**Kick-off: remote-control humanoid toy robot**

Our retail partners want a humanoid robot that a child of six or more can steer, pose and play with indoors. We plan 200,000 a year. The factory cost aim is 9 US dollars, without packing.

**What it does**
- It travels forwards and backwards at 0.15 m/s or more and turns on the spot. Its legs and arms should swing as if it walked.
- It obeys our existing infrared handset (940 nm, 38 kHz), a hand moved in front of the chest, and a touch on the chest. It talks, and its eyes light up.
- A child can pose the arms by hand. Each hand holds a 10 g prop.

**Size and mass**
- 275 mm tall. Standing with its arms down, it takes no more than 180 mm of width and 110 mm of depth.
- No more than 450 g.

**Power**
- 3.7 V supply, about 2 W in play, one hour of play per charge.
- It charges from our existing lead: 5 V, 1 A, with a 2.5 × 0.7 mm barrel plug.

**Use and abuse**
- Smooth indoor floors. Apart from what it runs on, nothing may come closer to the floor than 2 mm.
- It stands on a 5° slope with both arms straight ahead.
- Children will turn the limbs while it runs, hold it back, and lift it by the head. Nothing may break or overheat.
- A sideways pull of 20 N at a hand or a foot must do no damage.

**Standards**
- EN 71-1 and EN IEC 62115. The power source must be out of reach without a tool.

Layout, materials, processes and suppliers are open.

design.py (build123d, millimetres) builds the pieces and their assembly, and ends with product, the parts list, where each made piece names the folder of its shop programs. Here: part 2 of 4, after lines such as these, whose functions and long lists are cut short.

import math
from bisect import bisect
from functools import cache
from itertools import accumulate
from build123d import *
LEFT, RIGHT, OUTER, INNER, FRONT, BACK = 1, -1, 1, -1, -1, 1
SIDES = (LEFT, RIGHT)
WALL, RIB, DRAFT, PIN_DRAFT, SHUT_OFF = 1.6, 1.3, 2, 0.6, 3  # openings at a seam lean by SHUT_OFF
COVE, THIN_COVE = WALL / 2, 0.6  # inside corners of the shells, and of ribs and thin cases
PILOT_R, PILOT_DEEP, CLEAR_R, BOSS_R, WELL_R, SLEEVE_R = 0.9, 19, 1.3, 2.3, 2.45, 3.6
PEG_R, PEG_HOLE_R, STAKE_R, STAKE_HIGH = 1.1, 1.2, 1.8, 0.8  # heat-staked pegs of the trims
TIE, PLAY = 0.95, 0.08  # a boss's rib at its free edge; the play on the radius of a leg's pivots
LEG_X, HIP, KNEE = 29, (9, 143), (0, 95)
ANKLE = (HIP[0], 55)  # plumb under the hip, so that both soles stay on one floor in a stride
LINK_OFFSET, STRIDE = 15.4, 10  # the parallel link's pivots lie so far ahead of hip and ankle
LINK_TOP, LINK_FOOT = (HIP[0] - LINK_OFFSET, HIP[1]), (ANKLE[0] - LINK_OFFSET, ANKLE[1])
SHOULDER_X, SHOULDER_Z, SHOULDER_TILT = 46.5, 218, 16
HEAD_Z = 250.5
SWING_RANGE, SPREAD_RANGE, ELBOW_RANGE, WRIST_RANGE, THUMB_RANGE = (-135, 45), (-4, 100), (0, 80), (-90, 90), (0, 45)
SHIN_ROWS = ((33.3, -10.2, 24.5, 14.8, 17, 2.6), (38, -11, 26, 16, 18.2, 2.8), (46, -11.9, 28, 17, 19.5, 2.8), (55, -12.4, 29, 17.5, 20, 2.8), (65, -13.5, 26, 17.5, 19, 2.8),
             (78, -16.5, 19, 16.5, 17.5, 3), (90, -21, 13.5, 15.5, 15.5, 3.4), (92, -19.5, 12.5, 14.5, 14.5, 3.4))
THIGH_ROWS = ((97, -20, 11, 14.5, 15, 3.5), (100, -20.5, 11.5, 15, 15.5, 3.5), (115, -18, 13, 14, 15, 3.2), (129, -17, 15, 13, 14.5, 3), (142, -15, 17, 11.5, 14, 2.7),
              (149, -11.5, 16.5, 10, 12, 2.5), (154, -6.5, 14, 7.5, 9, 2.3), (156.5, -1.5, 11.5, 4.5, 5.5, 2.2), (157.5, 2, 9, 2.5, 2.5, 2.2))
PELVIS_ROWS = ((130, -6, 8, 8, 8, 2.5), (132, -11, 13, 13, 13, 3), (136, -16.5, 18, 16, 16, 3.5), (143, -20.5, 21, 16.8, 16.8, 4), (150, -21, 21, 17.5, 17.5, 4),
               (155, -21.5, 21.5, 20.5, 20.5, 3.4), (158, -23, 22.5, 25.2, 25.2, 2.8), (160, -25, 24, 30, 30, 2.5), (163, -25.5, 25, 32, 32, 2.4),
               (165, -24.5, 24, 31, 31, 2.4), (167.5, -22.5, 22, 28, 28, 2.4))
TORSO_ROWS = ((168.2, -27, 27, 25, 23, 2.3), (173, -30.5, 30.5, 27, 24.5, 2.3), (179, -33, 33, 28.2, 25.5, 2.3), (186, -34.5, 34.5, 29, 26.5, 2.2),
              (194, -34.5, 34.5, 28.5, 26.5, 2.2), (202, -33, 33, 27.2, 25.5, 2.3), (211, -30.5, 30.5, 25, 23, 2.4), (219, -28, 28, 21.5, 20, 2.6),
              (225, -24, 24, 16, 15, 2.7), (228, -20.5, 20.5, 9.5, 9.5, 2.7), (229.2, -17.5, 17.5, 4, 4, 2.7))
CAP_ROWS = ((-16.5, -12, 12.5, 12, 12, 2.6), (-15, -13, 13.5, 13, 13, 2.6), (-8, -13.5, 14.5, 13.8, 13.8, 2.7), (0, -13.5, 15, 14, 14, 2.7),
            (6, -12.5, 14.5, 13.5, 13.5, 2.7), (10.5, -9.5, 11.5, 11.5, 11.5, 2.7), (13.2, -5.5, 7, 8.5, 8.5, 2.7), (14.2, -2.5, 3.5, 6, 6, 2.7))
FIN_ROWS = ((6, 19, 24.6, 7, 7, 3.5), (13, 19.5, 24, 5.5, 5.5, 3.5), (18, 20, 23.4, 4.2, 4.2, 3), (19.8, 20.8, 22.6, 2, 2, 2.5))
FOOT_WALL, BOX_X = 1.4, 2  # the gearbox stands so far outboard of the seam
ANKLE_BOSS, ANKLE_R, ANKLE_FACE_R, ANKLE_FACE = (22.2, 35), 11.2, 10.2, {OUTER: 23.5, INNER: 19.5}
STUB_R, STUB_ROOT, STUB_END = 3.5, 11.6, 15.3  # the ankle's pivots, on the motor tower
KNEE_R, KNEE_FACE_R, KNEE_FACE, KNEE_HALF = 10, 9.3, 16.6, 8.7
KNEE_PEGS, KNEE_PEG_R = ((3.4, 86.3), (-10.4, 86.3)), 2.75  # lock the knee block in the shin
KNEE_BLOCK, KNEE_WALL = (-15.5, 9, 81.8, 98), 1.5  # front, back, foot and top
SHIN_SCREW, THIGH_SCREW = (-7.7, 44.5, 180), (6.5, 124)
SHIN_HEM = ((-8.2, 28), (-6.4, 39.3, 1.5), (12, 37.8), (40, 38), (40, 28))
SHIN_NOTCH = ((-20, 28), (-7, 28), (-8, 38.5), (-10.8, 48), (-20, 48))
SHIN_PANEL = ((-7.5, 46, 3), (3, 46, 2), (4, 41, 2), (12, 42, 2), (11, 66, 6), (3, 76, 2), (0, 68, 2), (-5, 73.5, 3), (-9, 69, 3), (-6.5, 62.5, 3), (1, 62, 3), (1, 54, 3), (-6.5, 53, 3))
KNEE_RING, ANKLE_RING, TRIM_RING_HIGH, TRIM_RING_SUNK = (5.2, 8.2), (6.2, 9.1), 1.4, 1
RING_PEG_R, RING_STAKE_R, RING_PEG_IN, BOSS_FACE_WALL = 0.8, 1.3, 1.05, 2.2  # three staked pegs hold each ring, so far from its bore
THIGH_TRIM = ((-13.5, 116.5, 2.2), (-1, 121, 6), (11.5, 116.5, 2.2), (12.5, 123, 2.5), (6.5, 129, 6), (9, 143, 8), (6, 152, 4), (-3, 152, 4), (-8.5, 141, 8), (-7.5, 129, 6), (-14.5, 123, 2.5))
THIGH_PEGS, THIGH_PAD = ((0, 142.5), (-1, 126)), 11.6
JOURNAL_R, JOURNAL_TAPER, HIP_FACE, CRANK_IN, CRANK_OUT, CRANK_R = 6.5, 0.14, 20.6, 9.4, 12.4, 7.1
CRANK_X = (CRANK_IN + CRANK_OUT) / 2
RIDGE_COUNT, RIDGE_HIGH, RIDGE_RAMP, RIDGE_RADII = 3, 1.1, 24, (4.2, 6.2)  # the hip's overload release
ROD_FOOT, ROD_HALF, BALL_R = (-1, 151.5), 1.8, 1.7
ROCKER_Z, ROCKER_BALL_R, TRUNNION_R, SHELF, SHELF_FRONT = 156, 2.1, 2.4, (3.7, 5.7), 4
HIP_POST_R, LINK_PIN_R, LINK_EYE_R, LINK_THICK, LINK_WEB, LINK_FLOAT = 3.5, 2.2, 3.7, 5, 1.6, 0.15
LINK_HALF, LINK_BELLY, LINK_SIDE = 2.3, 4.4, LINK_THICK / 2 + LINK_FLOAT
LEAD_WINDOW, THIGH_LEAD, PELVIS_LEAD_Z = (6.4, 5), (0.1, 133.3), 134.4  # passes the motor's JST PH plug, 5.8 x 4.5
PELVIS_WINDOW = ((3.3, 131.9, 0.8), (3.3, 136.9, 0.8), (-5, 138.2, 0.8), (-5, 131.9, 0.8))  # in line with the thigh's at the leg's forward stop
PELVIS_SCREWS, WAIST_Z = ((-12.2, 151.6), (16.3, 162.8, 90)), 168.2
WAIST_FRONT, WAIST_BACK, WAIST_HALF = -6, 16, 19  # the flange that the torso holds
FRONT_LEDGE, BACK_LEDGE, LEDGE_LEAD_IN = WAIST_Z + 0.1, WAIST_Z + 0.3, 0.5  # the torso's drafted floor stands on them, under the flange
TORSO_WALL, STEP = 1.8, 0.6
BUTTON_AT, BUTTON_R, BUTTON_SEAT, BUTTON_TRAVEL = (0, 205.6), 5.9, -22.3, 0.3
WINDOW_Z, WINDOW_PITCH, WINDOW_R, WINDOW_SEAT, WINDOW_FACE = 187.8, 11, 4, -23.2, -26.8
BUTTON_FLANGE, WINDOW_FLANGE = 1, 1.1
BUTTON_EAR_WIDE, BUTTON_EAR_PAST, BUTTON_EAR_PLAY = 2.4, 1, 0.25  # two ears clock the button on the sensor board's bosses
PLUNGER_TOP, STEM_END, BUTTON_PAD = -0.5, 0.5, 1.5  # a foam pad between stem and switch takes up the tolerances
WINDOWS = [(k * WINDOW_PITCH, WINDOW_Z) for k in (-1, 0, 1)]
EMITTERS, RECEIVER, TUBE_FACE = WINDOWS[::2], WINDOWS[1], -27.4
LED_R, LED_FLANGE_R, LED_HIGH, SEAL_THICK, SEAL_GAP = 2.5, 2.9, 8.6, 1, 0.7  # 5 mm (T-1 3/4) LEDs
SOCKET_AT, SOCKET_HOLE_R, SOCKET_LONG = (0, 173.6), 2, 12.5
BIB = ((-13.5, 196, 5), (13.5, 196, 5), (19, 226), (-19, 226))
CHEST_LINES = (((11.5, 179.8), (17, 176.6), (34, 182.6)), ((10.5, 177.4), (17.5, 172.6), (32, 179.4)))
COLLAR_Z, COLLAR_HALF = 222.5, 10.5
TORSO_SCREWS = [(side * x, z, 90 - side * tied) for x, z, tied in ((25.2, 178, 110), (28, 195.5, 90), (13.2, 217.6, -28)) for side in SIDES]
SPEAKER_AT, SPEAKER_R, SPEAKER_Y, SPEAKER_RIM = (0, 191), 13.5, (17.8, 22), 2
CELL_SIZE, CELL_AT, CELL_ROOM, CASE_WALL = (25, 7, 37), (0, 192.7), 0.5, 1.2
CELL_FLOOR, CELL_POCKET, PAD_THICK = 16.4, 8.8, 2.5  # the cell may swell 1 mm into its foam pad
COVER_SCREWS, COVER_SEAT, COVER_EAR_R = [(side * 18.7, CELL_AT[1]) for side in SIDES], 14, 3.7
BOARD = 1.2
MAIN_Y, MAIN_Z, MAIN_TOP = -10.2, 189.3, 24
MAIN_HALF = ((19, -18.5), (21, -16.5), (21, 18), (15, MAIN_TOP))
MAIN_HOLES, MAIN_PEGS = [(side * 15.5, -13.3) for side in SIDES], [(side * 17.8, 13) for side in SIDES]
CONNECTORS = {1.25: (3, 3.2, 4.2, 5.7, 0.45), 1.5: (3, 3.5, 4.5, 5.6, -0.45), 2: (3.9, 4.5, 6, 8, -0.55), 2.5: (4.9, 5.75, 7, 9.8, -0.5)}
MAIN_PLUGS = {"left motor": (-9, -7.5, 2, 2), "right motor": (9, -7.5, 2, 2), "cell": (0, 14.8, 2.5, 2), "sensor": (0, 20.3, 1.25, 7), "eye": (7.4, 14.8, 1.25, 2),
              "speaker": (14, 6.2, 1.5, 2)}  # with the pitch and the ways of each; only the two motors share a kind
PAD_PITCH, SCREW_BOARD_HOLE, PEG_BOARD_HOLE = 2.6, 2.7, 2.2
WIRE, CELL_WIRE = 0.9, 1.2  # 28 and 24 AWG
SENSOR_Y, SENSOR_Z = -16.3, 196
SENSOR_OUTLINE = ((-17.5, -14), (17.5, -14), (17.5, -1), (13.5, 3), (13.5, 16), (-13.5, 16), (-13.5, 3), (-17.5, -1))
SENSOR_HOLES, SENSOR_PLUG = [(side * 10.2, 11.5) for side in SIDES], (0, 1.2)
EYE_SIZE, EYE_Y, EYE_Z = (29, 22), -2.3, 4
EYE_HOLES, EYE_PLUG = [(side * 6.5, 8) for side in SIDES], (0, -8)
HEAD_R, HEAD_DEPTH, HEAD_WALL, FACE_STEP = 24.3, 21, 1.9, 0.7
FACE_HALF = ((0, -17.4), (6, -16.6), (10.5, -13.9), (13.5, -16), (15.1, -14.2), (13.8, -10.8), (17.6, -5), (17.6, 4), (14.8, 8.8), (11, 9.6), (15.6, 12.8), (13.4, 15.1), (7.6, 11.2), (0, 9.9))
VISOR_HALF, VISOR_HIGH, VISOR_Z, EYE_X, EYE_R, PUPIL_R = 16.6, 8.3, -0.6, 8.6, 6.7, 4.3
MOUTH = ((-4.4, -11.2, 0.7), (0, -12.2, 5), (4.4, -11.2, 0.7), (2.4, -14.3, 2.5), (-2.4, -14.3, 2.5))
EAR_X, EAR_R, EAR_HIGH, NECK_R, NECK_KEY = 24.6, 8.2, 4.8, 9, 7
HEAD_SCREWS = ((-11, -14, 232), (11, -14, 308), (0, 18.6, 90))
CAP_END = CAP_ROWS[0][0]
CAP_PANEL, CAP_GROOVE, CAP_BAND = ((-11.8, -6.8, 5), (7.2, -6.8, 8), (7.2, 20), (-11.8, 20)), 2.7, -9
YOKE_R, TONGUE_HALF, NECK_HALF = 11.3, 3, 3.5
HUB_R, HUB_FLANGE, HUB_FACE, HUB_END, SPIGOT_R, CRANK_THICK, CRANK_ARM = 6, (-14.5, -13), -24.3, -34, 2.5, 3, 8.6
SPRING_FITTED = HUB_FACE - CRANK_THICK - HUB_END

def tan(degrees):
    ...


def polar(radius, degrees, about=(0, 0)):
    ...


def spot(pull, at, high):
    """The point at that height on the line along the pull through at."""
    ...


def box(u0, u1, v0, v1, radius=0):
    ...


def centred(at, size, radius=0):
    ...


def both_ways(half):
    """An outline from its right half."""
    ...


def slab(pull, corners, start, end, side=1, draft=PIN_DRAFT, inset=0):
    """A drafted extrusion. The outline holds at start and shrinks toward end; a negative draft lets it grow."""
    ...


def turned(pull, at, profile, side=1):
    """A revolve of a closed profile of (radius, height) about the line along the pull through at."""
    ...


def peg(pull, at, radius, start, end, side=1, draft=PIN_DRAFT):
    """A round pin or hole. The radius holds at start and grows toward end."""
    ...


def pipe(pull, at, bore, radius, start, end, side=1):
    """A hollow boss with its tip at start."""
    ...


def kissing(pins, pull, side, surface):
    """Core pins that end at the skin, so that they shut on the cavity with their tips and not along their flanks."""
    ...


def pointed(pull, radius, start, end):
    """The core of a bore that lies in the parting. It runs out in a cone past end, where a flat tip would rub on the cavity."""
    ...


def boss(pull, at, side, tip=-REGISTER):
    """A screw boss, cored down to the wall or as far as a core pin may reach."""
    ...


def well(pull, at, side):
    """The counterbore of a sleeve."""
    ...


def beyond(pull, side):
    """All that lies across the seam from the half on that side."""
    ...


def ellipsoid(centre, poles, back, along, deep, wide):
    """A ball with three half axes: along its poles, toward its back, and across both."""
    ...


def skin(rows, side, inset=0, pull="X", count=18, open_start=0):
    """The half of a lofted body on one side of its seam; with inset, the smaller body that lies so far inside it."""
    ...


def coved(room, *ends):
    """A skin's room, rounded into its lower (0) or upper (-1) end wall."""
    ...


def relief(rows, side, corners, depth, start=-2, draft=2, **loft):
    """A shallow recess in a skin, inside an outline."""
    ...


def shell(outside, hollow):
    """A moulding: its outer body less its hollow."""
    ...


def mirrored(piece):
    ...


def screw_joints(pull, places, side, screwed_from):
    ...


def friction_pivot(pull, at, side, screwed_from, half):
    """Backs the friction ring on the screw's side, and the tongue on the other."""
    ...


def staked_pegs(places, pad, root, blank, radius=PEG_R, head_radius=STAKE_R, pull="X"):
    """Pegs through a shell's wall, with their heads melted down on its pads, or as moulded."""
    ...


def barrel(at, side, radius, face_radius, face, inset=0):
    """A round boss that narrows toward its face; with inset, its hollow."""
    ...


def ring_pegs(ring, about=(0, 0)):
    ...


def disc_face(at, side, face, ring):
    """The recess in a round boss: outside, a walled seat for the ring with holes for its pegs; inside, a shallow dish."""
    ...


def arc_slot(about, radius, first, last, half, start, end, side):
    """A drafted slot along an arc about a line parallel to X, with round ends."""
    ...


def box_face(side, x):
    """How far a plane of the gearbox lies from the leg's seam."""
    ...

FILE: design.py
# ---------------------------------------------------------------- shin

@cache
def shin_outside(side):
    toward = math.degrees(math.atan2(ANKLE_BOSS[1] - ANKLE[1], ANKLE_BOSS[0] - ANKLE[0]))
    with BuildPart() as part:
        add(skin(SHIN_ROWS, side))
        add(slab("X", SHIN_HEM, -2, 24, side, -1), mode=Mode.SUBTRACT)
        add(arc_slot(ANKLE, math.dist(ANKLE, ANKLE_BOSS), toward - STRIDE, toward + STRIDE, ANKLE_R + 0.9, -2, 24, side), mode=Mode.SUBTRACT)  # clears the foot's boss
        add(relief(SHIN_ROWS, side, SHIN_NOTCH, 0.4, open_start=2), mode=Mode.SUBTRACT)
        if side == OUTER:
            add(relief(SHIN_ROWS, side, SHIN_PANEL, 0.5), mode=Mode.SUBTRACT)
        add(barrel(KNEE, side, KNEE_R, KNEE_FACE_R, KNEE_FACE))
        add(disc_face(KNEE, side, KNEE_FACE, KNEE_RING), mode=Mode.SUBTRACT)
        if side == INNER:
            add([well("X", at, side) for at in (KNEE, SHIN_SCREW)], mode=Mode.SUBTRACT)
    return part.part


@cache
def shin_hollow(side):
    # The inside of the shin
    mouth, bore = box_face(side, STUB_ROOT + 0.15), STUB_R + PLAY
    with BuildPart() as part:
        add(beyond("X", side))
        add(skin(SHIN_ROWS, side, WALL, open_start=3) - slab("X", box(-30, 40, 20, SHIN_ROWS[0][0] - 2.3), -3, 22, side, -SHUT_OFF))
        add(barrel(KNEE, side, KNEE_R, KNEE_FACE_R, KNEE_FACE, WALL))
        add(slab("X", box(-16.2, 11, 85.6, 108), -2, KNEE_HALF + 0.15, side, SHUT_OFF))  # the thigh's knee block enters here
        add(turned("X", ANKLE, [(bore + 0.3, mouth), (bore + 1.2, mouth), (bore + 1.35, mouth + 12), (bore - 0.12, mouth + 12), (bore, mouth + 0.3)], side), mode=Mode.SUBTRACT)  # the ankle's socket
        add([pipe("X", at, KNEE_PEG_R - 1.2, KNEE_PEG_R, KNEE_HALF - 2, 20, side) for at in KNEE_PEGS], mode=Mode.SUBTRACT)
        add(screw_joints("X", (KNEE, SHIN_SCREW), side, INNER), mode=Mode.SUBTRACT)
    return part.part


@cache
def make_left_shin_outer():
    return shell(shin_outside(OUTER), shin_hollow(OUTER))


@cache
def make_left_shin_inner():
    return shell(shin_outside(INNER), shin_hollow(INNER))


def make_right_shin_outer():
    return mirrored(make_left_shin_outer())


def make_right_shin_inner():
    return mirrored(make_left_shin_inner())


def trim_ring(ring, blank):
    bore, rim = ring
    with BuildPart() as part:
        Cylinder(rim, TRIM_RING_HIGH, align=(Align.CENTER, Align.CENTER, Align.MIN))
        Hole(bore)
        chamfer(part.faces().sort_by(Axis.Z)[-1].edges(), TRIM_RING_HIGH - TRIM_RING_SUNK)
        add(staked_pegs(ring_pegs(ring), TRIM_RING_SUNK - BOSS_FACE_WALL, 0.5, blank, RING_PEG_R, RING_STAKE_R, "Z"))
    return part.part


def make_knee_ring(blank=False):
    return trim_ring(KNEE_RING, blank)


def make_ankle_ring(blank=False):
    return trim_ring(ANKLE_RING, blank)


# ---------------------------------------------------------------- thigh

def ridges(about, face, way, inner, outer):
    """Radial V-ridges that stand on the plane x = face and point that way."""
    foot, crest = 0.25 + (RIDGE_HIGH + 0.1) / tan(RIDGE_RAMP), face + way * RIDGE_HIGH
    ridge = slab("Z", [(face - way * 0.1, -foot), (crest, -0.25), (crest, 0.25), (face - way * 0.1, foot)], 2, outer + 1, draft=0)
    ridge &= turned("X", (0, 0), [(inner, face - 2), (outer, face - 2), (outer, face + 2), (inner, face + 2)])
    return [Pos(0, *about) * Rot(360 * k / RIDGE_COUNT, 0, 0) * ridge for k in range(RIDGE_COUNT)]


THIGH_WINDOW, WINDOW_SHUT = centred(THIGH_LEAD, LEAD_WINDOW, 0.8), 9  # core and cavity meet in the motor lead's window so far from the seam


def knee_block(side, wall=0):
    """The thigh's tongue in the shin; with wall, the room in it. Its open end leans, so that the core shuts on the cavity along the rim."""
    front, back, low, top = KNEE_BLOCK
    with BuildPart() as part:
        add(slab("X", box(front + wall, back - wall, low - 2, top + 2 * wall), -1.2 - wall / 2, KNEE_HALF - wall, side, 1))
        if wall:
            fillet(part.faces().sort_by(Axis.X)[-(side > 0)].edges().sort_by(Axis.Y)[::3], COVE)
        add(slab("X", box(front - 5, back + 5, low, top + 10), -3, 12, side, SHUT_OFF), mode=Mode.INTERSECT)
    return part.part


def knee_recess(side):
    with BuildPart() as part:
        add(peg("X", KNEE, KNEE_R + 0.35, KNEE_HALF, 20, side))
        fillet(part.faces().sort_by(Axis.X)[-(side < 0)].edges(), THIN_COVE)
    return part.part


@cache
def thigh_outside(side):
    with BuildPart() as part:
        add(skin(THIGH_ROWS, side))
        add(knee_recess(side), mode=Mode.SUBTRACT)
        add(knee_block(side))
        if side == INNER:
            # The hip's journal, with the notches and the spigot of its overload release
            face, end = LEG_X - HIP_FACE - 0.15, LEG_X - CRANK_OUT
            tip = LEG_X - CRANK_IN + SPRING_FITTED
            add(peg("X", HIP, JOURNAL_R + WALL + 0.35, face, 20, side, 1), mode=Mode.SUBTRACT)
            add(turned("X", HIP, [(0, 0.5), (JOURNAL_R + 1.2, 0.5), (JOURNAL_R + 1.02, face), (JOURNAL_R, face), (JOURNAL_R - JOURNAL_TAPER, end - 0.3), (JOURNAL_R - 0.4, end),
                                  (SPIGOT_R, end), (SPIGOT_R - 0.09, tip - 0.3), (SPIGOT_R - 0.35, tip), (0, tip)], side))
            add(ridges(HIP, -end, 1, RIDGE_RADII[0] - 0.2, JOURNAL_R + 1), mode=Mode.SUBTRACT)
            add(peg("X", HIP, PILOT_R - 0.1, end - 3, tip + 1, side), mode=Mode.SUBTRACT)
            add(slab("X", THIGH_WINDOW, WINDOW_SHUT, 16, side, -SHUT_OFF), mode=Mode.SUBTRACT)
            travel = STRIDE - math.degrees(0.3 / LINK_OFFSET)
            add(arc_slot(HIP, LINK_OFFSET, 180 - travel, 180 + travel, HIP_POST_R + 0.35, 3, 16, side), mode=Mode.SUBTRACT)  # its ends are the leg's stops
            add(well("X", THIGH_SCREW, side), mode=Mode.SUBTRACT)
    return part.part


@cache
def thigh_hollow(side):
    # The inside of the thigh
    (y, z), core = HIP, JOURNAL_R - WALL
    with BuildPart() as part:
        add(coved(skin(THIGH_ROWS, side, WALL), 0))
        add(peg("X", KNEE, KNEE_R + 1.8, KNEE_HALF - KNEE_WALL, 20, side), mode=Mode.SUBTRACT)
        fillet(part.edges(Select.NEW).filter_by(lambda edge: side * edge.center().X > KNEE_HALF), THIN_COVE)
        add([beyond("X", side), knee_block(side, KNEE_WALL)])
        add(peg("X", KNEE, (SLEEVE_R if side == INNER else BOSS_R) + 0.25, KNEE_HALF + 0.1, 6, side, SHUT_OFF))
        add([peg("X", at, KNEE_PEG_R + 0.12, KNEE_HALF + 0.1, 6, side, SHUT_OFF) for at in KNEE_PEGS])
        add(screw_joints("X", [THIGH_SCREW], side, INNER), mode=Mode.SUBTRACT)
        if side == INNER:
            add(peg("X", HIP, JOURNAL_R + 2 * WALL + 0.2, LEG_X - HIP_FACE - 0.15 - WALL, 20, side, 1), mode=Mode.SUBTRACT)
            add(slab("X", THIGH_WINDOW, WINDOW_SHUT, 5, side, -PIN_DRAFT))  # keeps the plug's way clear past the bearing's recess
            web = [(y + 12, z - core - RIB), (y - core - RIB, z - core - RIB, core + 1), (y - core - RIB, z + core + RIB, core + 1), (y + 12, z + core + RIB),
                   (y + 12, z + core + 0.15), (y - core - 0.15, z + core + 0.15, core), (y - core - 0.15, z - core - 0.15, core), (y + 12, z - core - 0.15)]
            add(slab("X", web, 0, 8, side, -0.5), mode=Mode.SUBTRACT)  # carries the journal on to the seam and the back wall
            add(peg("X", HIP, core - 0.2, LEG_X - CRANK_OUT - RIDGE_HIGH - 1.3, 4, side, 1))
        else:
            add(slab("X", centred((LINK_TOP[0], LINK_TOP[1] - 7), (8, 1.1)), BOX_X + LINK_SIDE, 20, side, -0.5), mode=Mode.SUBTRACT)  # keeps the link on its post
            add([peg("X", at, 2.2, THIGH_PAD, 20, side) for at in THIGH_PEGS], mode=Mode.SUBTRACT)
            add(kissing([peg("X", at, PEG_HOLE_R, 8, 16, side, 0) for at in THIGH_PEGS], "X", side, skin(THIGH_ROWS, side)))
    return part.part


@cache
def make_left_thigh_outer():
    return shell(thigh_outside(OUTER), thigh_hollow(OUTER))


@cache
def make_left_thigh_inner():
    return shell(thigh_outside(INNER), thigh_hollow(INNER))


def make_right_thigh_outer():
    return mirrored(make_left_thigh_outer())


def make_right_thigh_inner():
    return mirrored(make_left_thigh_inner())


def trim_crown(inset):
    """The thigh trim's face: a long barrel that falls away toward the hip."""
    return ellipsoid((-22, 0, 127), (0, 0, 1), (-1, 0, 0), 47 - inset, 40 - inset, 42 - inset)


@cache
def thigh_trim_outside():
    return slab("X", THIGH_TRIM, 7, 20, draft=3) & trim_crown(0)


@cache
def thigh_trim_hollow():
    with BuildPart() as part:
        add(slab("X", THIGH_TRIM, 6, 20, draft=3, inset=1.25) & trim_crown(1.3))
        add(Pos(0.06, 0, 0) * skin(THIGH_ROWS, OUTER))
    return part.part


@cache
def make_left_thigh_trim(blank=False):
    with BuildPart() as part:
        add(shell(thigh_trim_outside(), thigh_trim_hollow()))
        add([p & trim_crown(0.6) for p in staked_pegs(THIGH_PEGS, THIGH_PAD, 19, blank)])
    return part.part


def make_right_thigh_trim(blank=False):
    return mirrored(make_left_thigh_trim(blank))


# ---------------------------------------------------------------- leg link and hip linkage

def make_leg_link():
    """A straight bar of H section, about the middle between its eyes; its belly points ahead."""
    end = (HIP[1] - ANKLE[1]) / 2

    def bar(reach):
        return [(LINK_HALF, -reach), (LINK_HALF, reach), (-LINK_HALF, reach), (-LINK_BELLY, end / 2), (-LINK_BELLY, -end / 2), (-LINK_HALF, -reach)]

    with BuildPart() as part:
        for side in SIDES:
            add([slab("X", bar(end), 0, LINK_THICK / 2, side), *(peg("X", (0, way * end), LINK_EYE_R - 0.03, LINK_THICK / 2, 0, side) for way in SIDES)])
            add(slab("X", bar(end - LINK_EYE_R), LINK_THICK / 2 + 0.1, LINK_WEB / 2, side, 1, 1.45), mode=Mode.SUBTRACT)
        bore = [(0, LINK_THICK / 2), (LINK_PIN_R + PLAY + 0.3, LINK_THICK / 2), (LINK_PIN_R + PLAY, LINK_THICK / 2 - 0.3)]
        add([turned("X", (0, way * end), [*bore, *((r, -x) for r, x in bore[::-1])]) for way in SIDES], mode=Mode.SUBTRACT)
    return part.part


def make_hip_crank():
    """A spring presses its ridges into the notches of the thigh's journal. Forced, the leg climbs them as far as its stop, and they lead it back.
    The fork works the rocker, the arm the push rod; ridges on both faces let it serve either hip."""
    eye, fork, half = (ROD_FOOT[0] - HIP[0], ROD_FOOT[1] - HIP[1]), ROCKER_Z - HIP[1], (CRANK_OUT - CRANK_IN) / 2
    with BuildPart() as part:
        with BuildSketch(Plane.YZ):
            Circle(CRANK_R)
            SlotCenterPoint((eye[0] / 2, eye[1] / 2), eye, 6.8)
            RectangleRounded(10, fork + 2.3, 1, align=(Align.CENTER, Align.MIN))
            with Locations((0, fork + 2.6)):
                SlotOverall(10, 2 * ROCKER_BALL_R + 0.12, rotation=90, mode=Mode.SUBTRACT)
            with Locations(eye):
                Circle(BALL_R + 0.12, mode=Mode.SUBTRACT)
            Circle(SPIGOT_R + PLAY, mode=Mode.SUBTRACT)
        extrude(amount=half, both=True)
        add([ridge for side in SIDES for ridge in ridges((0, 0), side * half, side, *RIDGE_RADII)])
    return part.part


def make_hip_rocker():
    under, over = SHELF[0] - 0.15, SHELF[1] + 0.15
    with BuildPart() as part:
        add(turned("Z", (0, 0), [(0, -2.9), (TRUNNION_R, -2.6), (TRUNNION_R, 0.5), (3.4, 2.4), (3.4, under - 0.1), (TRUNNION_R, under), (TRUNNION_R, over), (3.4, over + 0.1), (3.4, 7),
                                 (TRUNNION_R, 7.4), (TRUNNION_R, 11.7), (0, 12)]))
        add(turned("X", (0, 0), [(0, -CRANK_X), (1.45, -CRANK_X), (2.3, -TRUNNION_R), (2.3, TRUNNION_R), (1.45, CRANK_X), (0, CRANK_X)]))
        with Locations([(side * CRANK_X, 0, 0) for side in SIDES]):
            Sphere(ROCKER_BALL_R)
    return part.part


SHOULDER_AXIS = {side: Pos(side * SHOULDER_X, 0, SHOULDER_Z) * Rot(0, -side * SHOULDER_TILT, 0) for side in SIDES}
ROD_LOW = {side: Vector(side * CRANK_X, *ROD_FOOT) for side in SIDES}
ROD_HIGH = {side: (SHOULDER_AXIS[side] * Pos(side * (HUB_FACE - CRANK_THICK / 2), CRANK_ARM, 0)).position for side in SIDES}
ROD_SPAN = ROD_HIGH[LEFT] - ROD_LOW[LEFT]
ROD_TOP, ROD_LEAN = (ROD_SPAN.X, math.hypot(ROD_SPAN.Y, ROD_SPAN.Z)), math.degrees(math.atan2(ROD_SPAN.Y, ROD_SPAN.Z))


def make_push_rod():
    """A cranked bar with a ball peg at each end. The upper ball snaps into its crank; the pelvis wall keeps the lower one in."""
    reach, head = 3.1, polar(-3.2, SHOULDER_TILT, ROD_TOP)
    line = [(reach, -2), (reach, 23), polar(5, SHOULDER_TILT - 90, head), polar(2, SHOULDER_TILT + 90, head)]
    with BuildPart() as part:
        add(slab("Y", [(x - 1.2, z) for x, z in line] + [(x + 1.2, z) for x, z in line[::-1]], -ROD_HALF, ROD_HALF, draft=0))
        for place in (Pos(), Pos(ROD_TOP[0], 0, ROD_TOP[1]) * Rot(0, 180 - SHOULDER_TILT, 0)):
            add(place * peg("X", (0, 0), 1.15, 0, reach, draft=0))
            add(place * Solid.make_sphere(BALL_R))
    return part.part


# ---------------------------------------------------------------- pelvis

PELVIS_PANEL = ((-14, 137.5, 1.5), (-10.6, 137.5), (-10.6, 146.5), (-17.5, 146.5, 1))
PELVIS_SHIELD = ((-2, 133.6), (3, 134), (8, 145), (11, 156.4), (-2, 156.8))


@cache
def pelvis_outside(side):
    front, back, root, low, top = WAIST_FRONT, WAIST_BACK, 166.5, WAIST_Z + 2.2, WAIST_Z + 3.7
    shoulder, tip = LEG_X + BOX_X - LINK_SIDE, LEG_X + BOX_X + LINK_SIDE
    with BuildPart() as part:
        add(skin(PELVIS_ROWS, side, count=24))
        add(Pos(0, -0.5, 0) * skin(PELVIS_ROWS, side, count=24) & slab("Y", [(side * x, z) for x, z in PELVIS_SHIELD], 6, 30, FRONT, 0))
        add(relief(PELVIS_ROWS, side, PELVIS_PANEL, 0.5, count=24), mode=Mode.SUBTRACT)
        add(slab("X", [(front - 2, root), (back, root), (back, top), (front - 2, top), (front - 2, low), (front, low), (front, FRONT_LEDGE), (front - 2, FRONT_LEDGE, LEDGE_LEAD_IN)],
                 -1.2, WAIST_HALF, side, 0.5))
        add([slab("X", lip, -1.2, WAIST_HALF - 7, side, 0.5) for lip in (box(back - 1, back + 2, low, top), box(back - 1, back + 2, root, BACK_LEDGE, LEDGE_LEAD_IN))])
        add(peg("X", HIP, JOURNAL_R + WALL, HIP_FACE, 8, side))  # the hip's bearing
        add(turned("X", HIP, [(0, CRANK_OUT), (JOURNAL_R + PLAY - JOURNAL_TAPER, CRANK_OUT), (JOURNAL_R + PLAY, HIP_FACE - 0.3), (JOURNAL_R + PLAY + 0.3, HIP_FACE), (0, HIP_FACE)], side), mode=Mode.SUBTRACT)
        add(slab("X", PELVIS_WINDOW, 15.6, 1, side, -1, -RIB))  # the lobe round the motor lead's window
        add(turned("X", LINK_TOP, [(0, 12), (HIP_POST_R + 0.12, 12), (HIP_POST_R - 0.03, shoulder), (LINK_PIN_R + 0.02, shoulder), (LINK_PIN_R - 0.03, tip - 0.4), (LINK_PIN_R - 0.4, tip), (0, tip)], side))
        if side == LEFT:
            add([well("X", at, side) for at in PELVIS_SCREWS], mode=Mode.SUBTRACT)
    return part.part


@cache
def pelvis_hollow(side):
    # The inside of the pelvis
    (y, z), clear, mouth = HIP, CRANK_OUT + 0.2, WAIST_Z + 2.2
    with BuildPart() as part:
        add(beyond("X", side))
        add(skin(PELVIS_ROWS, side, WALL, count=24))
        add(slab("X", [(WAIST_FRONT + 1.5, 164), (SHELF_FRONT + 0.8, 164), (SHELF_FRONT + 0.8, 167.5), (WAIST_BACK - 1.5, 167.5), (WAIST_BACK - 1.5, mouth), (WAIST_FRONT + 1.5, mouth)], -2, WAIST_HALF - 1.5, side, 0.5))
        add(slab("X", box(WAIST_FRONT + 1.5, WAIST_BACK - 1.5, mouth - 2, mouth + 4), -2, WAIST_HALF - 1.5, side, SHUT_OFF))  # the waist's mouth
        add(peg("X", HIP, CRANK_R + 0.3, clear + 1, 6, side))
        add(peg("X", HIP, JOURNAL_R + WALL - 0.1, clear, 24, side), mode=Mode.SUBTRACT)
        add(peg("X", LINK_TOP, HIP_POST_R - 0.1, clear + 0.3, 24, side), mode=Mode.SUBTRACT)
        add([slab("X", box(u - 0.6, u + 0.6, low, top), clear + 0.3, 24, side, -0.5)
             for u, low, top in ((y - 5, z + 5.5, ROCKER_Z + 4.2), (y + 5, z + 5.5, ROCKER_Z + 4.2), (LINK_TOP[0], z - 12, z + 8))], mode=Mode.SUBTRACT)  # ribs of bearing and post
        shelf = slab("X", box(SHELF_FRONT, 26, *(ROCKER_Z + high for high in SHELF)), 0, 32, side, -0.5)  # carries the rocker, from the side wall and the back
        add(shelf - peg("X", PELVIS_SCREWS[1], 3 if side == LEFT else 1.6, -1, 33, side, 0), mode=Mode.SUBTRACT)
        add(slab("X", box(y - 4.8, y + 5.2, ROCKER_Z, ROCKER_Z + 4.2), 21.5, 32, side, -0.5), mode=Mode.SUBTRACT)
        add(screw_joints("X", PELVIS_SCREWS, side, LEFT), mode=Mode.SUBTRACT)
        add(slab("X", box(PELVIS_SCREWS[1][0] + (2.6 if side == LEFT else 1.3), 26, 158, 167), 14.5 if side == LEFT else 19, 32, side, -PIN_DRAFT), mode=Mode.SUBTRACT)
        add(peg("Z", (0, y), TRUNNION_R + PLAY, ROCKER_Z, WAIST_Z + 1, draft=0))
        add(peg("X", LINK_TOP, HIP_POST_R - 1.8, LEG_X + BOX_X - LINK_SIDE - WALL, 11, side))  # cores the post
        add(peg("X", LINK_TOP, PILOT_R, LEG_X + BOX_X + LINK_SIDE + 1, 20, side))
        add(slab("X", PELVIS_WINDOW, 17, -2, side, -PIN_DRAFT))
    return part.part


def make_pelvis_left():
    return shell(pelvis_outside(LEFT), pelvis_hollow(LEFT))


def make_pelvis_right():
    return shell(pelvis_outside(RIGHT), pelvis_hollow(RIGHT))


# ---------------------------------------------------------------- torso

TRUNK = dict(pull="Y", count=20)

TORSO_ROOM_ROWS = tuple((z, near + cut, far - cut, front - cut, back - cut, n) for z, near, far, front, back, n in TORSO_ROWS for cut in [STEP * 1.5 * (z < 183)])


def below_line(line):
    return both_ways([(0, 160), (45, 160), (45, line[-1][1]), *((x, z, 3) for x, z in line[::-1])])[1:]


def collar_channel(wall):
    return both_ways([(COLLAR_HALF + wall * 0.5, COLLAR_Z - wall, 3 + wall), (COLLAR_HALF + 9 + wall, COLLAR_Z + 12)])


def on_shoulder(side, solid):
    """A feature drawn along the left shoulder's axis, placed on either shoulder."""
    return SHOULDER_AXIS[side] * (solid if side == LEFT else solid.mirror(Plane.YZ))


@cache
def torso_outside(side):
    with BuildPart() as part:
        add(skin(TORSO_ROWS, side, **TRUNK))
        for k, line in enumerate(CHEST_LINES):
            add(slab("Y", below_line(line), -2, 32, side, -1.2) - skin(TORSO_ROWS, side, STEP * (k + 1), open_start=2, **TRUNK), mode=Mode.SUBTRACT)
        add(slab("Y", collar_channel(0), -2, 32, side, -1.2), mode=Mode.SUBTRACT)
        if side == FRONT:
            add(relief(TORSO_ROWS, side, BIB, STEP, start=12, **TRUNK), mode=Mode.SUBTRACT)
        else:
            add([well("Y", at, side) for at in TORSO_SCREWS], mode=Mode.SUBTRACT)
    return part.part


def on_main(at):
    return -at[0], MAIN_Z + at[1]


def on_sensor(at):
    return at[0], SENSOR_Z + at[1]


@cache
def torso_hollow(side):
    # The inside of the torso
    with BuildPart() as part:
        add(skin(TORSO_ROOM_ROWS, side, TORSO_WALL, **TRUNK))
        add(slab("Y", collar_channel(WALL), -3, 32, side, -1.2), mode=Mode.SUBTRACT)
        add(beyond("Y", side))
        add(slab("Y", box(-WAIST_HALF - 0.2, WAIST_HALF + 0.2, WAIST_Z - 3, WAIST_Z + 4), (WAIST_BACK if side == BACK else -WAIST_FRONT) + 0.2, -2, side, -SHUT_OFF))
        add(slab("Y", box(-NECK_KEY - 0.2, NECK_KEY + 0.2, COLLAR_Z - 4, COLLAR_Z + 3), NECK_KEY + 0.15, -2, side, -SHUT_OFF))
        for arm in SIDES:
            add(on_shoulder(arm, slab("Y", box(HUB_FACE + 0.45, HUB_FACE + 1.65, -9.3, 9.3), 0, 30, side, -0.5)), mode=Mode.SUBTRACT)  # inner shoulder bearing
            add([on_shoulder(arm, slab("Y", box(HUB_FACE + 1, CAP_END + 2, *sorted((way * 8.1, way * 9.2))), 0, 30, side, -0.5)) for way in SIDES], mode=Mode.SUBTRACT)
            add(on_shoulder(arm, pointed("X", HUB_R + 0.15, HUB_FACE - 2, CAP_END + 2)))
        add(screw_joints("Y", TORSO_SCREWS, side, BACK), mode=Mode.SUBTRACT)
        if side == FRONT:
            add([boss("Y", on_main(at), side, -MAIN_Y) for at in MAIN_HOLES] + [boss("Y", on_sensor(at), side, -SENSOR_Y + BOARD) for at in SENSOR_HOLES], mode=Mode.SUBTRACT)
            add([turned("Y", on_main(at), [(0, -MAIN_Y - 2), (0.7, -MAIN_Y - 2), (0.9, -MAIN_Y - 1.5), (0.9, -MAIN_Y), (1.6, -MAIN_Y), (1.85, 32), (0, 32)], side) for at in MAIN_PEGS], mode=Mode.SUBTRACT)
            add([peg("Y", at, WINDOW_R + 1.6, -WINDOW_SEAT, 34, side) for at in WINDOWS] + [peg("Y", BUTTON_AT, BUTTON_R + 1.5, -BUTTON_SEAT, 34, side)], mode=Mode.SUBTRACT)
            add(slab("Y", box(-WINDOW_PITCH, WINDOW_PITCH, WINDOW_Z - 3, WINDOW_Z + 3), 0.2 - WINDOW_SEAT, 34, side, -PIN_DRAFT), mode=Mode.SUBTRACT)
            add(kissing([peg("Y", at, WINDOW_R + 0.1, 32, 20, side, 0.5) for at in WINDOWS], "Y", side, skin(TORSO_ROWS, side, **TRUNK)))
            add(kissing([peg("Y", BUTTON_AT, BUTTON_R + 0.2, 30, 20, side, 0.5)], "Y", side, skin(TORSO_ROWS, side, STEP, **TRUNK)))
            add(kissing([peg("Y", SOCKET_AT, SOCKET_HOLE_R, 30, 20, side, 0)], "Y", side, skin(TORSO_ROWS, side, STEP * len(CHEST_LINES), open_start=2, **TRUNK)))
        else:
            x, z = SPEAKER_AT
            add(turned("Y", SPEAKER_AT, [(SPEAKER_R + 0.25, SPEAKER_Y[1] - 2), (SPEAKER_R + 1.35, SPEAKER_Y[1] - 2), (SPEAKER_R + 1.45, 30), (SPEAKER_R - 1.1, 30),
                                         (SPEAKER_R - 1, SPEAKER_Y[1]), (SPEAKER_R + 0.15, SPEAKER_Y[1])], side), mode=Mode.SUBTRACT)
            slots = [slab("Y", box(x - half, x + half, z + k * 3.6 - 0.8, z + k * 3.6 + 0.8, 0.7), 22, 28, side, 0.5) for k, half in zip(range(-2, 3), (6, 9, 10, 9, 6))]  # for the sound
            add(kissing(slots, "Y", side, skin(TORSO_ROWS, side, **TRUNK)))
            add([boss("Y", at, side, COVER_SEAT) for at in COVER_SCREWS], mode=Mode.SUBTRACT)
    return part.part


def make_torso_front():
    return shell(torso_outside(FRONT), torso_hollow(FRONT))


def make_torso_back():
    return shell(torso_outside(BACK), torso_hollow(BACK))


def make_chest_button():
    """Its face looks toward +z; the power sign is sunk in it. The flange's ears lie under the sensor board's bosses and keep the sign upright."""
    x, z = on_sensor(SENSOR_HOLES[0])
    top = z - BUTTON_AT[1] - BOSS_R - BUTTON_EAR_PLAY
    with BuildPart() as part:
        add(turned("Z", (0, 0), [(0, STEM_END), (1.5, STEM_END), (1.55, 2.1), (BUTTON_R - 1.3, 2.1), (BUTTON_R - 1.2, -BUTTON_FLANGE), (BUTTON_R + 1.1, -BUTTON_FLANGE), (BUTTON_R + 1.1, 0), (BUTTON_R, 0),
                                 (BUTTON_R - 0.05, 3.2), (BUTTON_R - 0.5, 3.7), (0, 3.7)]))
        add([slab("Z", box(side * (BUTTON_R - 1), side * (x + BUTTON_EAR_PAST), top - BUTTON_EAR_WIDE, top, 0.6), -BUTTON_FLANGE, 0, draft=0) for side in SIDES])
        with BuildSketch(Plane.XY.offset(3.35)):
            SlotArc(Edge.make_circle(3.3, start_angle=160, end_angle=380), 1.1)
            with Locations((0, 1.9)):
                SlotOverall(4.8, 1.1, rotation=90)
        extrude(amount=1, mode=Mode.SUBTRACT)
    return part.part


def make_button_pad():
    with BuildPart() as part:
        Cylinder(1.5, BUTTON_PAD)
    return part.part


def make_sensor_window():
    """A dark cup that passes infrared to the receiver; the sensor board keeps it in by its skirt."""
    face, foot = WINDOW_SEAT - WINDOW_FACE, WINDOW_SEAT - SENSOR_Y + BOARD + 0.15
    with BuildPart() as part:
        add(turned("Z", (0, 0), [(0, face), (WINDOW_R - 0.5, face), (WINDOW_R - 0.05, face - 0.4), (WINDOW_R, 0), (WINDOW_R + 1.1, 0), (WINDOW_R + 1.1, -WINDOW_FLANGE), (WINDOW_R + 0.15, -WINDOW_FLANGE),
                                 (WINDOW_R + 0.1, foot), (WINDOW_R - 1.05, foot), (WINDOW_R - 1.15, face - 1.2), (0, face - 1.2)]))
    return part.part


TUBE_ENDS = (WINDOW_SEAT - TUBE_FACE, WINDOW_SEAT - SENSOR_Y + BOARD + SEAL_GAP)


def emitter_bore():
    face, foot = TUBE_ENDS
    return turned("Z", (0, 0), [(0, foot), (LED_FLANGE_R + 0.25, foot), (LED_FLANGE_R + 0.1, foot + 0.6), (LED_R + 0.2, foot + 1.6), (LED_R + 0.12, face - 0.5), (0, face - 0.5)])


def make_emitter_tube():
    """Opaque and open only ahead: it keeps an emitter's light from the receiver. Its foot presses a foam seal on the board."""
    face, foot = TUBE_ENDS
    with BuildPart() as part:
        add(turned("Z", (0, 0), [(0, face - 0.5), (LED_R + 0.12, face - 0.5), (LED_R + 0.45, face), (WINDOW_R - 0.3, face), (WINDOW_R - 0.05, face - 0.25), (WINDOW_R, 0), (WINDOW_R + 1.1, 0),
                                 (WINDOW_R + 1.1, -WINDOW_FLANGE), (WINDOW_R + 0.3, -WINDOW_FLANGE), (WINDOW_R + 0.25, foot), (0, foot)]))
        add(emitter_bore(), mode=Mode.SUBTRACT)
    return part.part


def make_emitter_seal():
    with BuildPart() as part:
        Cylinder(WINDOW_R + 0.5, SEAL_THICK, align=(Align.CENTER, Align.CENTER, Align.MIN))
        Hole(LED_FLANGE_R + 0.1)
    return part.part


def make_emitter():
    with BuildPart() as part:
        Cylinder(LED_R, LED_HIGH, align=(Align.CENTER, Align.CENTER, Align.MIN))
        fillet(part.faces().sort_by(Axis.Z)[-1].edges(), LED_R - 0.1)
        Cylinder(LED_FLANGE_R, 1, align=(Align.CENTER, Align.CENTER, Align.MIN))
    return part.part


def cell_outline(wall):
    return centred(CELL_AT, [size + 2 * (CELL_ROOM + wall) for size in CELL_SIZE[::2]], 0.9 + wall)


def cover_ears(start, end):
    """From the compartment's walls round the torso's two bosses."""
    return [slab("Y", [(math.copysign(u, x), z + way * COVER_EAR_R, radius) for u, way, radius in (
        (CELL_SIZE[0] / 2, -1, 0), (abs(x) + COVER_EAR_R, -1, COVER_EAR_R - 0.2), (abs(x) + COVER_EAR_R, 1, COVER_EAR_R - 0.2), (CELL_SIZE[0] / 2, 1, 0))], start, end) for x, z in COVER_SCREWS]


def make_speaker_clamp():
    """Its ring holds the speaker by the rim and clears the magnet; its other face is the cell's flat floor."""
    back = CELL_FLOOR + CASE_WALL
    with BuildPart() as part:
        add([slab("Y", cell_outline(CASE_WALL), CELL_FLOOR, back), *cover_ears(CELL_FLOOR, back)])
        add(pipe("Y", SPEAKER_AT, SPEAKER_R - 1.5, SPEAKER_R - 0.4, SPEAKER_Y[1] - SPEAKER_RIM, back - 0.5))
        add(slab("Y", centred(polar(SPEAKER_R - 1, 90, SPEAKER_AT), (6, 4)), back, SPEAKER_Y[1], draft=-SHUT_OFF), mode=Mode.SUBTRACT)  # the speaker's lead leaves here
        add([peg("Y", at, BOSS_R + 0.2, CELL_FLOOR - 1, back + 1) for at in COVER_SCREWS], mode=Mode.SUBTRACT)
    return part.part


def cell_cover_outside():
    with BuildPart() as part:
        add(slab("Y", cell_outline(CASE_WALL + 0.1), CELL_FLOOR, CELL_FLOOR - CELL_POCKET - CASE_WALL))
        fillet(part.faces().sort_by(Axis.Y)[0].edges(), THIN_COVE + CASE_WALL)
        add(cover_ears(CELL_FLOOR, COVER_SEAT - WALL))
        fillet(part.edges(Select.NEW).filter_by_position(Axis.Y, 0, CELL_FLOOR - 0.1), THIN_COVE)
        add([peg("Y", at, CLEAR_R, COVER_SEAT + 0.1, COVER_SEAT - 2 * WALL) for at in COVER_SCREWS], mode=Mode.SUBTRACT)
    return part.part


def cell_cover_hollow():
    top, rim = CELL_AT[1] + CELL_SIZE[2] / 2, CELL_FLOOR + 0.1
    with BuildPart() as part:
        add(slab("Y", cell_outline(0.1), rim, CELL_FLOOR - CELL_POCKET))
        fillet(part.faces().sort_by(Axis.Y)[0].edges(), THIN_COVE)
        add(Pos(0, CELL_FLOOR, 0) * beyond("Y", FRONT))
        add(slab("Y", box(-3.5, 3.5, top - 1, top + 4), rim, CELL_FLOOR - CELL_SIZE[1] + 1, draft=SHUT_OFF))  # the lead leaves here
        add([peg("Y", at, BOSS_R + 0.12, COVER_SEAT, rim, draft=2) for at in COVER_SCREWS])
    return part.part


def make_cell_cover():
    """A cup round the cell. Its rim presses the speaker clamp; its screws load neither cell nor magnet."""
    return shell(cell_cover_outside(), cell_cover_hollow())


def make_cell():
    with BuildPart() as part:
        Box(*CELL_SIZE)
        fillet(part.edges().filter_by(Axis.Z), 2)
    return part.part


def make_cell_pad():
    with BuildPart() as part:
        with BuildSketch():
            RectangleRounded(20, 30, 2)
        extrude(amount=PAD_THICK)
    return part.part


def make_speaker():
    """The rim stands on z = 0 and the magnet points to +z."""
    high = SPEAKER_Y[1] - SPEAKER_Y[0]
    with BuildPart() as part:
        add(turned("Z", (0, 0), [(0, 0.6), (5, 1.2), (SPEAKER_R - 1.5, 0.5), (SPEAKER_R - 1.5, 0), (SPEAKER_R, 0), (SPEAKER_R, SPEAKER_RIM), (SPEAKER_R - 1.8, SPEAKER_RIM), (9, 2.6), (8, high), (0, high)]))
    return part.part


def connector(name, plug):
    """A keyed socket on the main board, or its plug, about the middle of its pins."""
    pitch, ways = MAIN_PLUGS[name][2:]
    margin, deep, high, mated, offset = CONNECTORS[pitch]
    long, wall, grip, standing = (ways - 1) * pitch + margin, 0.4, 0.04, (Align.CENTER, Align.CENTER, Align.MIN)
    with BuildPart() as part:
        with Locations((0, offset, high if plug else 0)):
            Box(long, deep, mated - high if plug else high, align=standing)
        with Locations((0, offset, 1.2)):
            Box(long - 2 * wall, deep - 2 * wall + grip * plug, high - 1.2, align=standing, mode=Mode.ADD if plug else Mode.SUBTRACT)
        with Locations((0, offset + math.copysign((deep - wall) / 2, offset), 2.2)):  # the key
            Box(pitch, wall, high - 2.2, align=standing, mode=Mode.ADD if plug else Mode.SUBTRACT)
        with GridLocations(pitch, 0, ways, 1):
            Cylinder((CELL_WIRE if name == "cell" else WIRE) / 2 + 0.05, 2 * mated + 1, mode=Mode.SUBTRACT)
    return part.part


def make_motor_socket():
    return connector("left motor", False)


def make_motor_plug():
    return connector("left motor", True)


def make_cell_socket():
    return connector("cell", False)


def make_cell_plug():
    return connector("cell", True)


def make_sensor_socket():
    return connector("sensor", False)


def make_sensor_plug():
    return connector("sensor", True)


def make_small_socket():
    return connector("eye", False)


def make_small_plug():
    return connector("eye", True)


def make_speaker_socket():
    return connector("speaker", False)


def make_speaker_plug():
    return connector("speaker", True)


def make_charging_socket():
    """An upright board socket for a 2.5 x 0.7 barrel plug."""
    with BuildPart() as part:
        Box(5, 5, SOCKET_LONG, align=(Align.CENTER, Align.CENTER, Align.MIN))
        add(pipe("Z", (0, 0), 0.35, 1.35, SOCKET_LONG + 1, SOCKET_LONG - 8), mode=Mode.SUBTRACT)
    return part.part


SWITCH_HIGH = SENSOR_Y - BOARD - BUTTON_SEAT + PLUNGER_TOP


def make_switch():
    with BuildPart() as part:
        Box(6, 6, 3.4, align=(Align.CENTER, Align.CENTER, Align.MIN))
        add(peg("Z", (0, 0), 1.8, 2, 4, draft=0), mode=Mode.SUBTRACT)
    return part.part


def make_switch_plunger():
    with BuildPart() as part:
        add(peg("Z", (0, 0), 1.75, 2 + BUTTON_TRAVEL, SWITCH_HIGH, draft=0))
    return part.part


def make_touch_foil():
    with BuildPart() as part:
        add(slab("Y", box(-8, 8, 214, 219), 14, 30, FRONT, 0))
        add(Pos(0, 0.03, 0) * skin(TORSO_ROOM_ROWS, FRONT, TORSO_WALL, **TRUNK), mode=Mode.INTERSECT)
        add(Pos(0, 0.3, 0) * skin(TORSO_ROOM_ROWS, FRONT, TORSO_WALL, **TRUNK), mode=Mode.SUBTRACT)
    return part.part


def board(outline, holes):
    with BuildPart() as part:
        with BuildSketch():
            Polygon(*outline, align=None)
            for at, diameter in holes:
                with Locations(at):
                    Circle(diameter / 2, mode=Mode.SUBTRACT)
        extrude(amount=BOARD)
    return part.part


def cut_corners(size, corner):
    x, y = size[0] / 2, size[1] / 2
    return [(-x + corner, -y), (x - corner, -y), (x, -y + corner), (x, y - corner), (x - corner, y), (-x + corner, y), (-x, y - corner), (-x, -y + corner)]


MAIN_OUTLINE, EYE_OUTLINE = both_ways(MAIN_HALF), cut_corners(EYE_SIZE, 3)


def make_main_board():
    return board(MAIN_OUTLINE, [(at, SCREW_BOARD_HOLE) for at in MAIN_HOLES] + [(at, PEG_BOARD_HOLE) for at in MAIN_PEGS])


def make_sensor_board():
    return board(SENSOR_OUTLINE, [(at, SCREW_BOARD_HOLE) for at in SENSOR_HOLES])


def make_eye_board():
    return board(EYE_OUTLINE, [(at, SCREW_BOARD_HOLE) for at in EYE_HOLES])


# ---------------------------------------------------------------- head

NECK_FOOT = COLLAR_Z - HEAD_Z
DIFFUSER_Y, VISOR_BACK, EAR_FLANGE = (-6.7, -5.5), 3.1, (-2.65, -1.6)
EYES = [(side * EYE_X, VISOR_Z) for side in SIDES]


@cache
def skull(inset, side=FRONT):
    return ellipsoid((0, 0, 0), (1, 0, 0), (0, -side, 0), HEAD_R - inset, HEAD_DEPTH - inset, HEAD_R - inset)


def visor_outline():
    return both_ways([(VISOR_HALF - 2.3, VISOR_Z - VISOR_HIGH, 0.6), (VISOR_HALF + 0.6, VISOR_Z, 15), (VISOR_HALF - 2.3, VISOR_Z + VISOR_HIGH, 0.6)])


@cache
def head_outside(side):
    key, low = NECK_KEY, NECK_FOOT - WALL - 0.2
    with BuildPart() as part:
        add(skull(0, side) & slab("X", box(-40, 40, -40, 40), -21, 21, draft=0))
        add(turned("X", (0, 0), [(r, ear * x) for ear in SIDES for r, x in ((0, EAR_X + 0.8), (EAR_R + 1.6, EAR_X - 0.1), (11.8, EAR_X - 1.6), (15, 17))[::ear]]))
        fin = skin(FIN_ROWS, side, pull="Y", count=10)
        add([fin, fin.mirror(Plane.YZ)])
        add(peg("Z", (0, 0), NECK_R, NECK_FOOT + 0.2, -18, draft=0))
        add(slab("Y", both_ways([(key + 2, low - 1.4), (key + 2, low), (key, low), (key, NECK_FOOT + 1)]), -1.2, key, side, 0.5) & peg("Z", (0, 0), 12, -40, 0, draft=0))
        if side == FRONT:
            add(slab("Y", both_ways([(x, z, 0.8 if x else 25) for x, z in FACE_HALF]), 5, 23, side, -1) - skull(FACE_STEP), mode=Mode.SUBTRACT)
        else:
            add([well("Y", at, side) for at in HEAD_SCREWS], mode=Mode.SUBTRACT)
    return part.part


def on_eye_board(at):
    return at[0], EYE_Z + at[1]


@cache
def head_hollow(side):
    # The inside of the head
    wall = EAR_X - 1.5
    with BuildPart() as part:
        add(skull(HEAD_WALL, side) & slab("X", box(-40, 40, -40, 40), -20, 20, draft=0))
        add(turned("X", (0, 0), [(r, ear * x) for ear in SIDES for r, x in ((0, wall + 0.8), (9.9, wall - 0.05), (13, 16))[::ear]]))
        add(beyond("Y", side))
        add([slab("Y", box(*sorted((ear * (wall - 2.35), ear * (wall - 1.25))), -13, 13), 0, 14, side, -PIN_DRAFT) for ear in SIDES], mode=Mode.SUBTRACT)  # ribs behind the ear domes
        add(turned("X", (0, 0), [(r, ear * x) for ear in SIDES for r, x in ((0, EAR_X + 6), (EAR_R + 0.12, EAR_X + 0.3), (EAR_R + 0.12, wall - 0.7), (7, wall - 0.7))[::ear]]))
        add(turned("Z", (0, 0), [(0, NECK_FOOT - 7.5), (5.4, NECK_FOOT - 3.5), (5.4, NECK_FOOT + 1.6), (NECK_R - 1.7, NECK_FOOT + 2.4), (NECK_R - 1.7, -18), (0, -18)]))
        add(screw_joints("Y", HEAD_SCREWS, side, BACK), mode=Mode.SUBTRACT)
        if side == FRONT:
            add([boss("Y", on_eye_board(at), side, -EYE_Y + BOARD) for at in EYE_HOLES], mode=Mode.SUBTRACT)
            add(kissing([slab("Y", visor_outline(), 9.5, 23, side, 0.5, -0.2), slab("Y", MOUTH, 13, 21, side, 0)], "Y", side, skull(FACE_STEP)))
        else:  # backs the eye board against a push on the visor
            add([pipe("Y", at, 2.1, 3.2, EYE_Y + 0.2, 22, side) for at in EYES], mode=Mode.SUBTRACT)
    return part.part


def make_head_front():
    return shell(head_outside(FRONT), head_hollow(FRONT))


def make_head_back():
    return shell(head_outside(BACK), head_hollow(BACK))


@cache
def make_visor():
    """Opaque, with an opening for each eye; a tab of its flange fills the mouth."""
    top, foot, chin = VISOR_Z + VISOR_HIGH + 1.2, VISOR_Z - VISOR_HIGH - 1.2, MOUTH[-1][1] - 1
    with BuildPart() as part:
        add(slab("Y", visor_outline(), 6, 23, FRONT, 0.5, -0.1) & skull(1.1))
        add(slab("Y", MOUTH, 12, 21, FRONT, 0.5, 0.06) & skull(1.1))
        add(slab("Y", both_ways([(4, chin, 1), (6, foot), (12, foot, 1), (12, top, 1)]), 6.5, 23, FRONT, 0.5) & skull(HEAD_WALL + 0.05))  # flange
        add(skull(VISOR_BACK), mode=Mode.SUBTRACT)
        add([peg("Y", at, EYE_R - 0.05, 22, 5, FRONT) for at in EYES], mode=Mode.SUBTRACT)
    return part.part


@cache
def make_eye_diffuser():
    """Two light pipes on a plate; their shoulders bear on the visor."""
    front, back = (-y for y in DIFFUSER_Y)
    with BuildPart() as part:
        add(slab("Y", box(-EYE_X - 7.6, EYE_X + 7.6, VISOR_Z - 7.6, VISOR_Z + 7.6, 6.5), back, front, FRONT, 0))
        for at in EYES:
            add(peg("Y", at, EYE_R - 0.15, 22, back, FRONT) & skull(1.2))
            add(peg("Y", at, EYE_R + 0.4, 22, back, FRONT) & skull(VISOR_BACK + 0.03))
            add(peg("Y", at, PUPIL_R + 0.08, back - 1, 22, FRONT), mode=Mode.SUBTRACT)
    return part.part


@cache
def make_pupil_frame():
    """Two black cups that mask the middle of the eyes. The eye board presses their bar on the diffuser."""
    foot = BOARD - EYE_Y
    with BuildPart() as part:
        add(slab("Y", box(-EYE_X, EYE_X, VISOR_Z - 2, VISOR_Z + 2), foot, -DIFFUSER_Y[1], FRONT))
        for at in EYES:
            add(peg("Y", at, PUPIL_R - 0.18, 22, foot, FRONT) & skull(1.1))
            add(peg("Y", at, PUPIL_R - 1.4, 22, foot - 1, FRONT) & skull(2.3), mode=Mode.SUBTRACT)
    return part.part


def make_ear_dome():
    wall, (foot, flange) = 1.3, EAR_FLANGE
    with BuildPart() as part:
        with BuildSketch(Plane.XZ):
            with BuildLine():
                RadiusArc((EAR_R, 0), (0, EAR_HIGH), -(EAR_R ** 2 + EAR_HIGH ** 2) / 2 / EAR_HIGH)
                Line((0, EAR_HIGH), (0, EAR_HIGH - wall))
                RadiusArc((0, EAR_HIGH - wall), (EAR_R - wall, -0.4), EAR_R - 0.3)
                Polyline((EAR_R - wall, -0.4), (EAR_R - wall + 0.05, foot), (EAR_R + 1.1, foot), (EAR_R + 1.1, flange), (EAR_R, flange), (EAR_R, 0))
            make_face()
        revolve(axis=Axis.Z)
    return part.part


# ---------------------------------------------------------------- shoulder

def sweep_slot(pull, half, first, last, reach, start, end, side, about=(0, 0)):
    """The room that a bar of that half width sweeps between two angles; its ends are the stops."""
    ends = [polar(reach, first, polar(half, first - 90, about)), polar(reach * 1.6, (first + last) / 2, about), polar(reach, last, polar(half, last + 90, about))]
    return slab(pull, [polar(half, first - 90, about), *ends, polar(half, last + 90, about)], end, start, side, -SHUT_OFF)


@cache
def cap_outside(side):
    with BuildPart() as part:
        add(skin(CAP_ROWS, side, pull="cap", count=14))
        groove = slab("Y", CAP_PANEL, -2, 16, side, -2, 0.4) - slab("Y", [*CAP_PANEL[:2], *((x, z + 6) for x, z in CAP_PANEL[2:])], -3, 17, side, 2, CAP_GROOVE - 0.6)
        add(groove - skin(CAP_ROWS, side, 0.55, pull="cap", count=14), mode=Mode.SUBTRACT)
        add(slab("Y", box(CAP_END + 1.5, 20, -20, CAP_BAND), -2, 16, side, -2) - skin(CAP_ROWS, side, 0.3, pull="cap", count=14), mode=Mode.SUBTRACT)
        if side == BACK:
            add(well("Y", (0, 0), side), mode=Mode.SUBTRACT)
    return part.part


@cache
def cap_hollow(side):
    # The inside of the cap
    outer, inner = HUB_FLANGE[0] - 1.5, HUB_FLANGE[1] + 0.15
    with BuildPart() as part:
        add(beyond("Y", side))
        add(skin(CAP_ROWS, side, 1.7, pull="cap", count=14))
        add(sweep_slot("Y", NECK_HALF, SPREAD_RANGE[0] - 90, SPREAD_RANGE[1] - 90, 20, -2, TONGUE_HALF + 0.6, side))
        add(slab("Y", [(outer, -8.4), (inner + 1.2, -8.4), (inner + 1.2, 8.4), (outer, 8.4), (outer, 7.2), (inner, 7.2), (inner, -7.2), (outer, -7.2)], 0, 14, side, -PIN_DRAFT), mode=Mode.SUBTRACT)  # pocket of the hub's flange
        add(pointed("X", HUB_R + 0.08, HUB_FLANGE[0] + 0.3, CAP_END - 0.5).rotate(Axis.X, 90 * side))
        add(screw_joints("Y", [(0, 0)], side, BACK), mode=Mode.SUBTRACT)
        add(friction_pivot("Y", (0, 0), side, BACK, TONGUE_HALF), mode=Mode.SUBTRACT)
    return part.part


@cache
def make_left_cap_front():
    return shell(cap_outside(FRONT), cap_hollow(FRONT))


@cache
def make_left_cap_back():
    return shell(cap_outside(BACK), cap_hollow(BACK))


def make_right_cap_front():
    return mirrored(make_left_cap_front())


def make_right_cap_back():
    return mirrored(make_left_cap_back())


LUG_ANGLE, LUG_RAMP, LUG_HIGH, SOCKET_LIP = 6, 30, 1, 0.6
SWING_MIDDLE, SWING_HALF = sum(SWING_RANGE) / 2, (SWING_RANGE[1] - SWING_RANGE[0]) / 2


def cam_lobe(radius, half_angle):
    """A sector on the clutch face that points to -y, with a ramp at each end."""
    def sector(half, x):
        centre, rim = spot("X", (0, 0), x), [spot("X", polar(2 * radius, 180 + k * half), x) for k in (-1, 0, 1)]
        return Wire([Edge.make_line(centre, rim[0]), Edge.make_three_point_arc(*rim), Edge.make_line(rim[2], centre)])

    lobe = Solid.make_loft([sector(half_angle + LUG_RAMP, HUB_FACE), sector(half_angle, HUB_FACE - LUG_HIGH)], ruled=True)
    return lobe & turned("X", (0, 0), [(1.5, HUB_FACE + 1), (radius, HUB_FACE + 1), (radius, HUB_FACE - 2), (1.5, HUB_FACE - 2)])


def hub_bore():
    return peg("X", (0, 0), HUB_R - 1.7, HUB_FACE + 1.6, HUB_FLANGE[1] + 1)
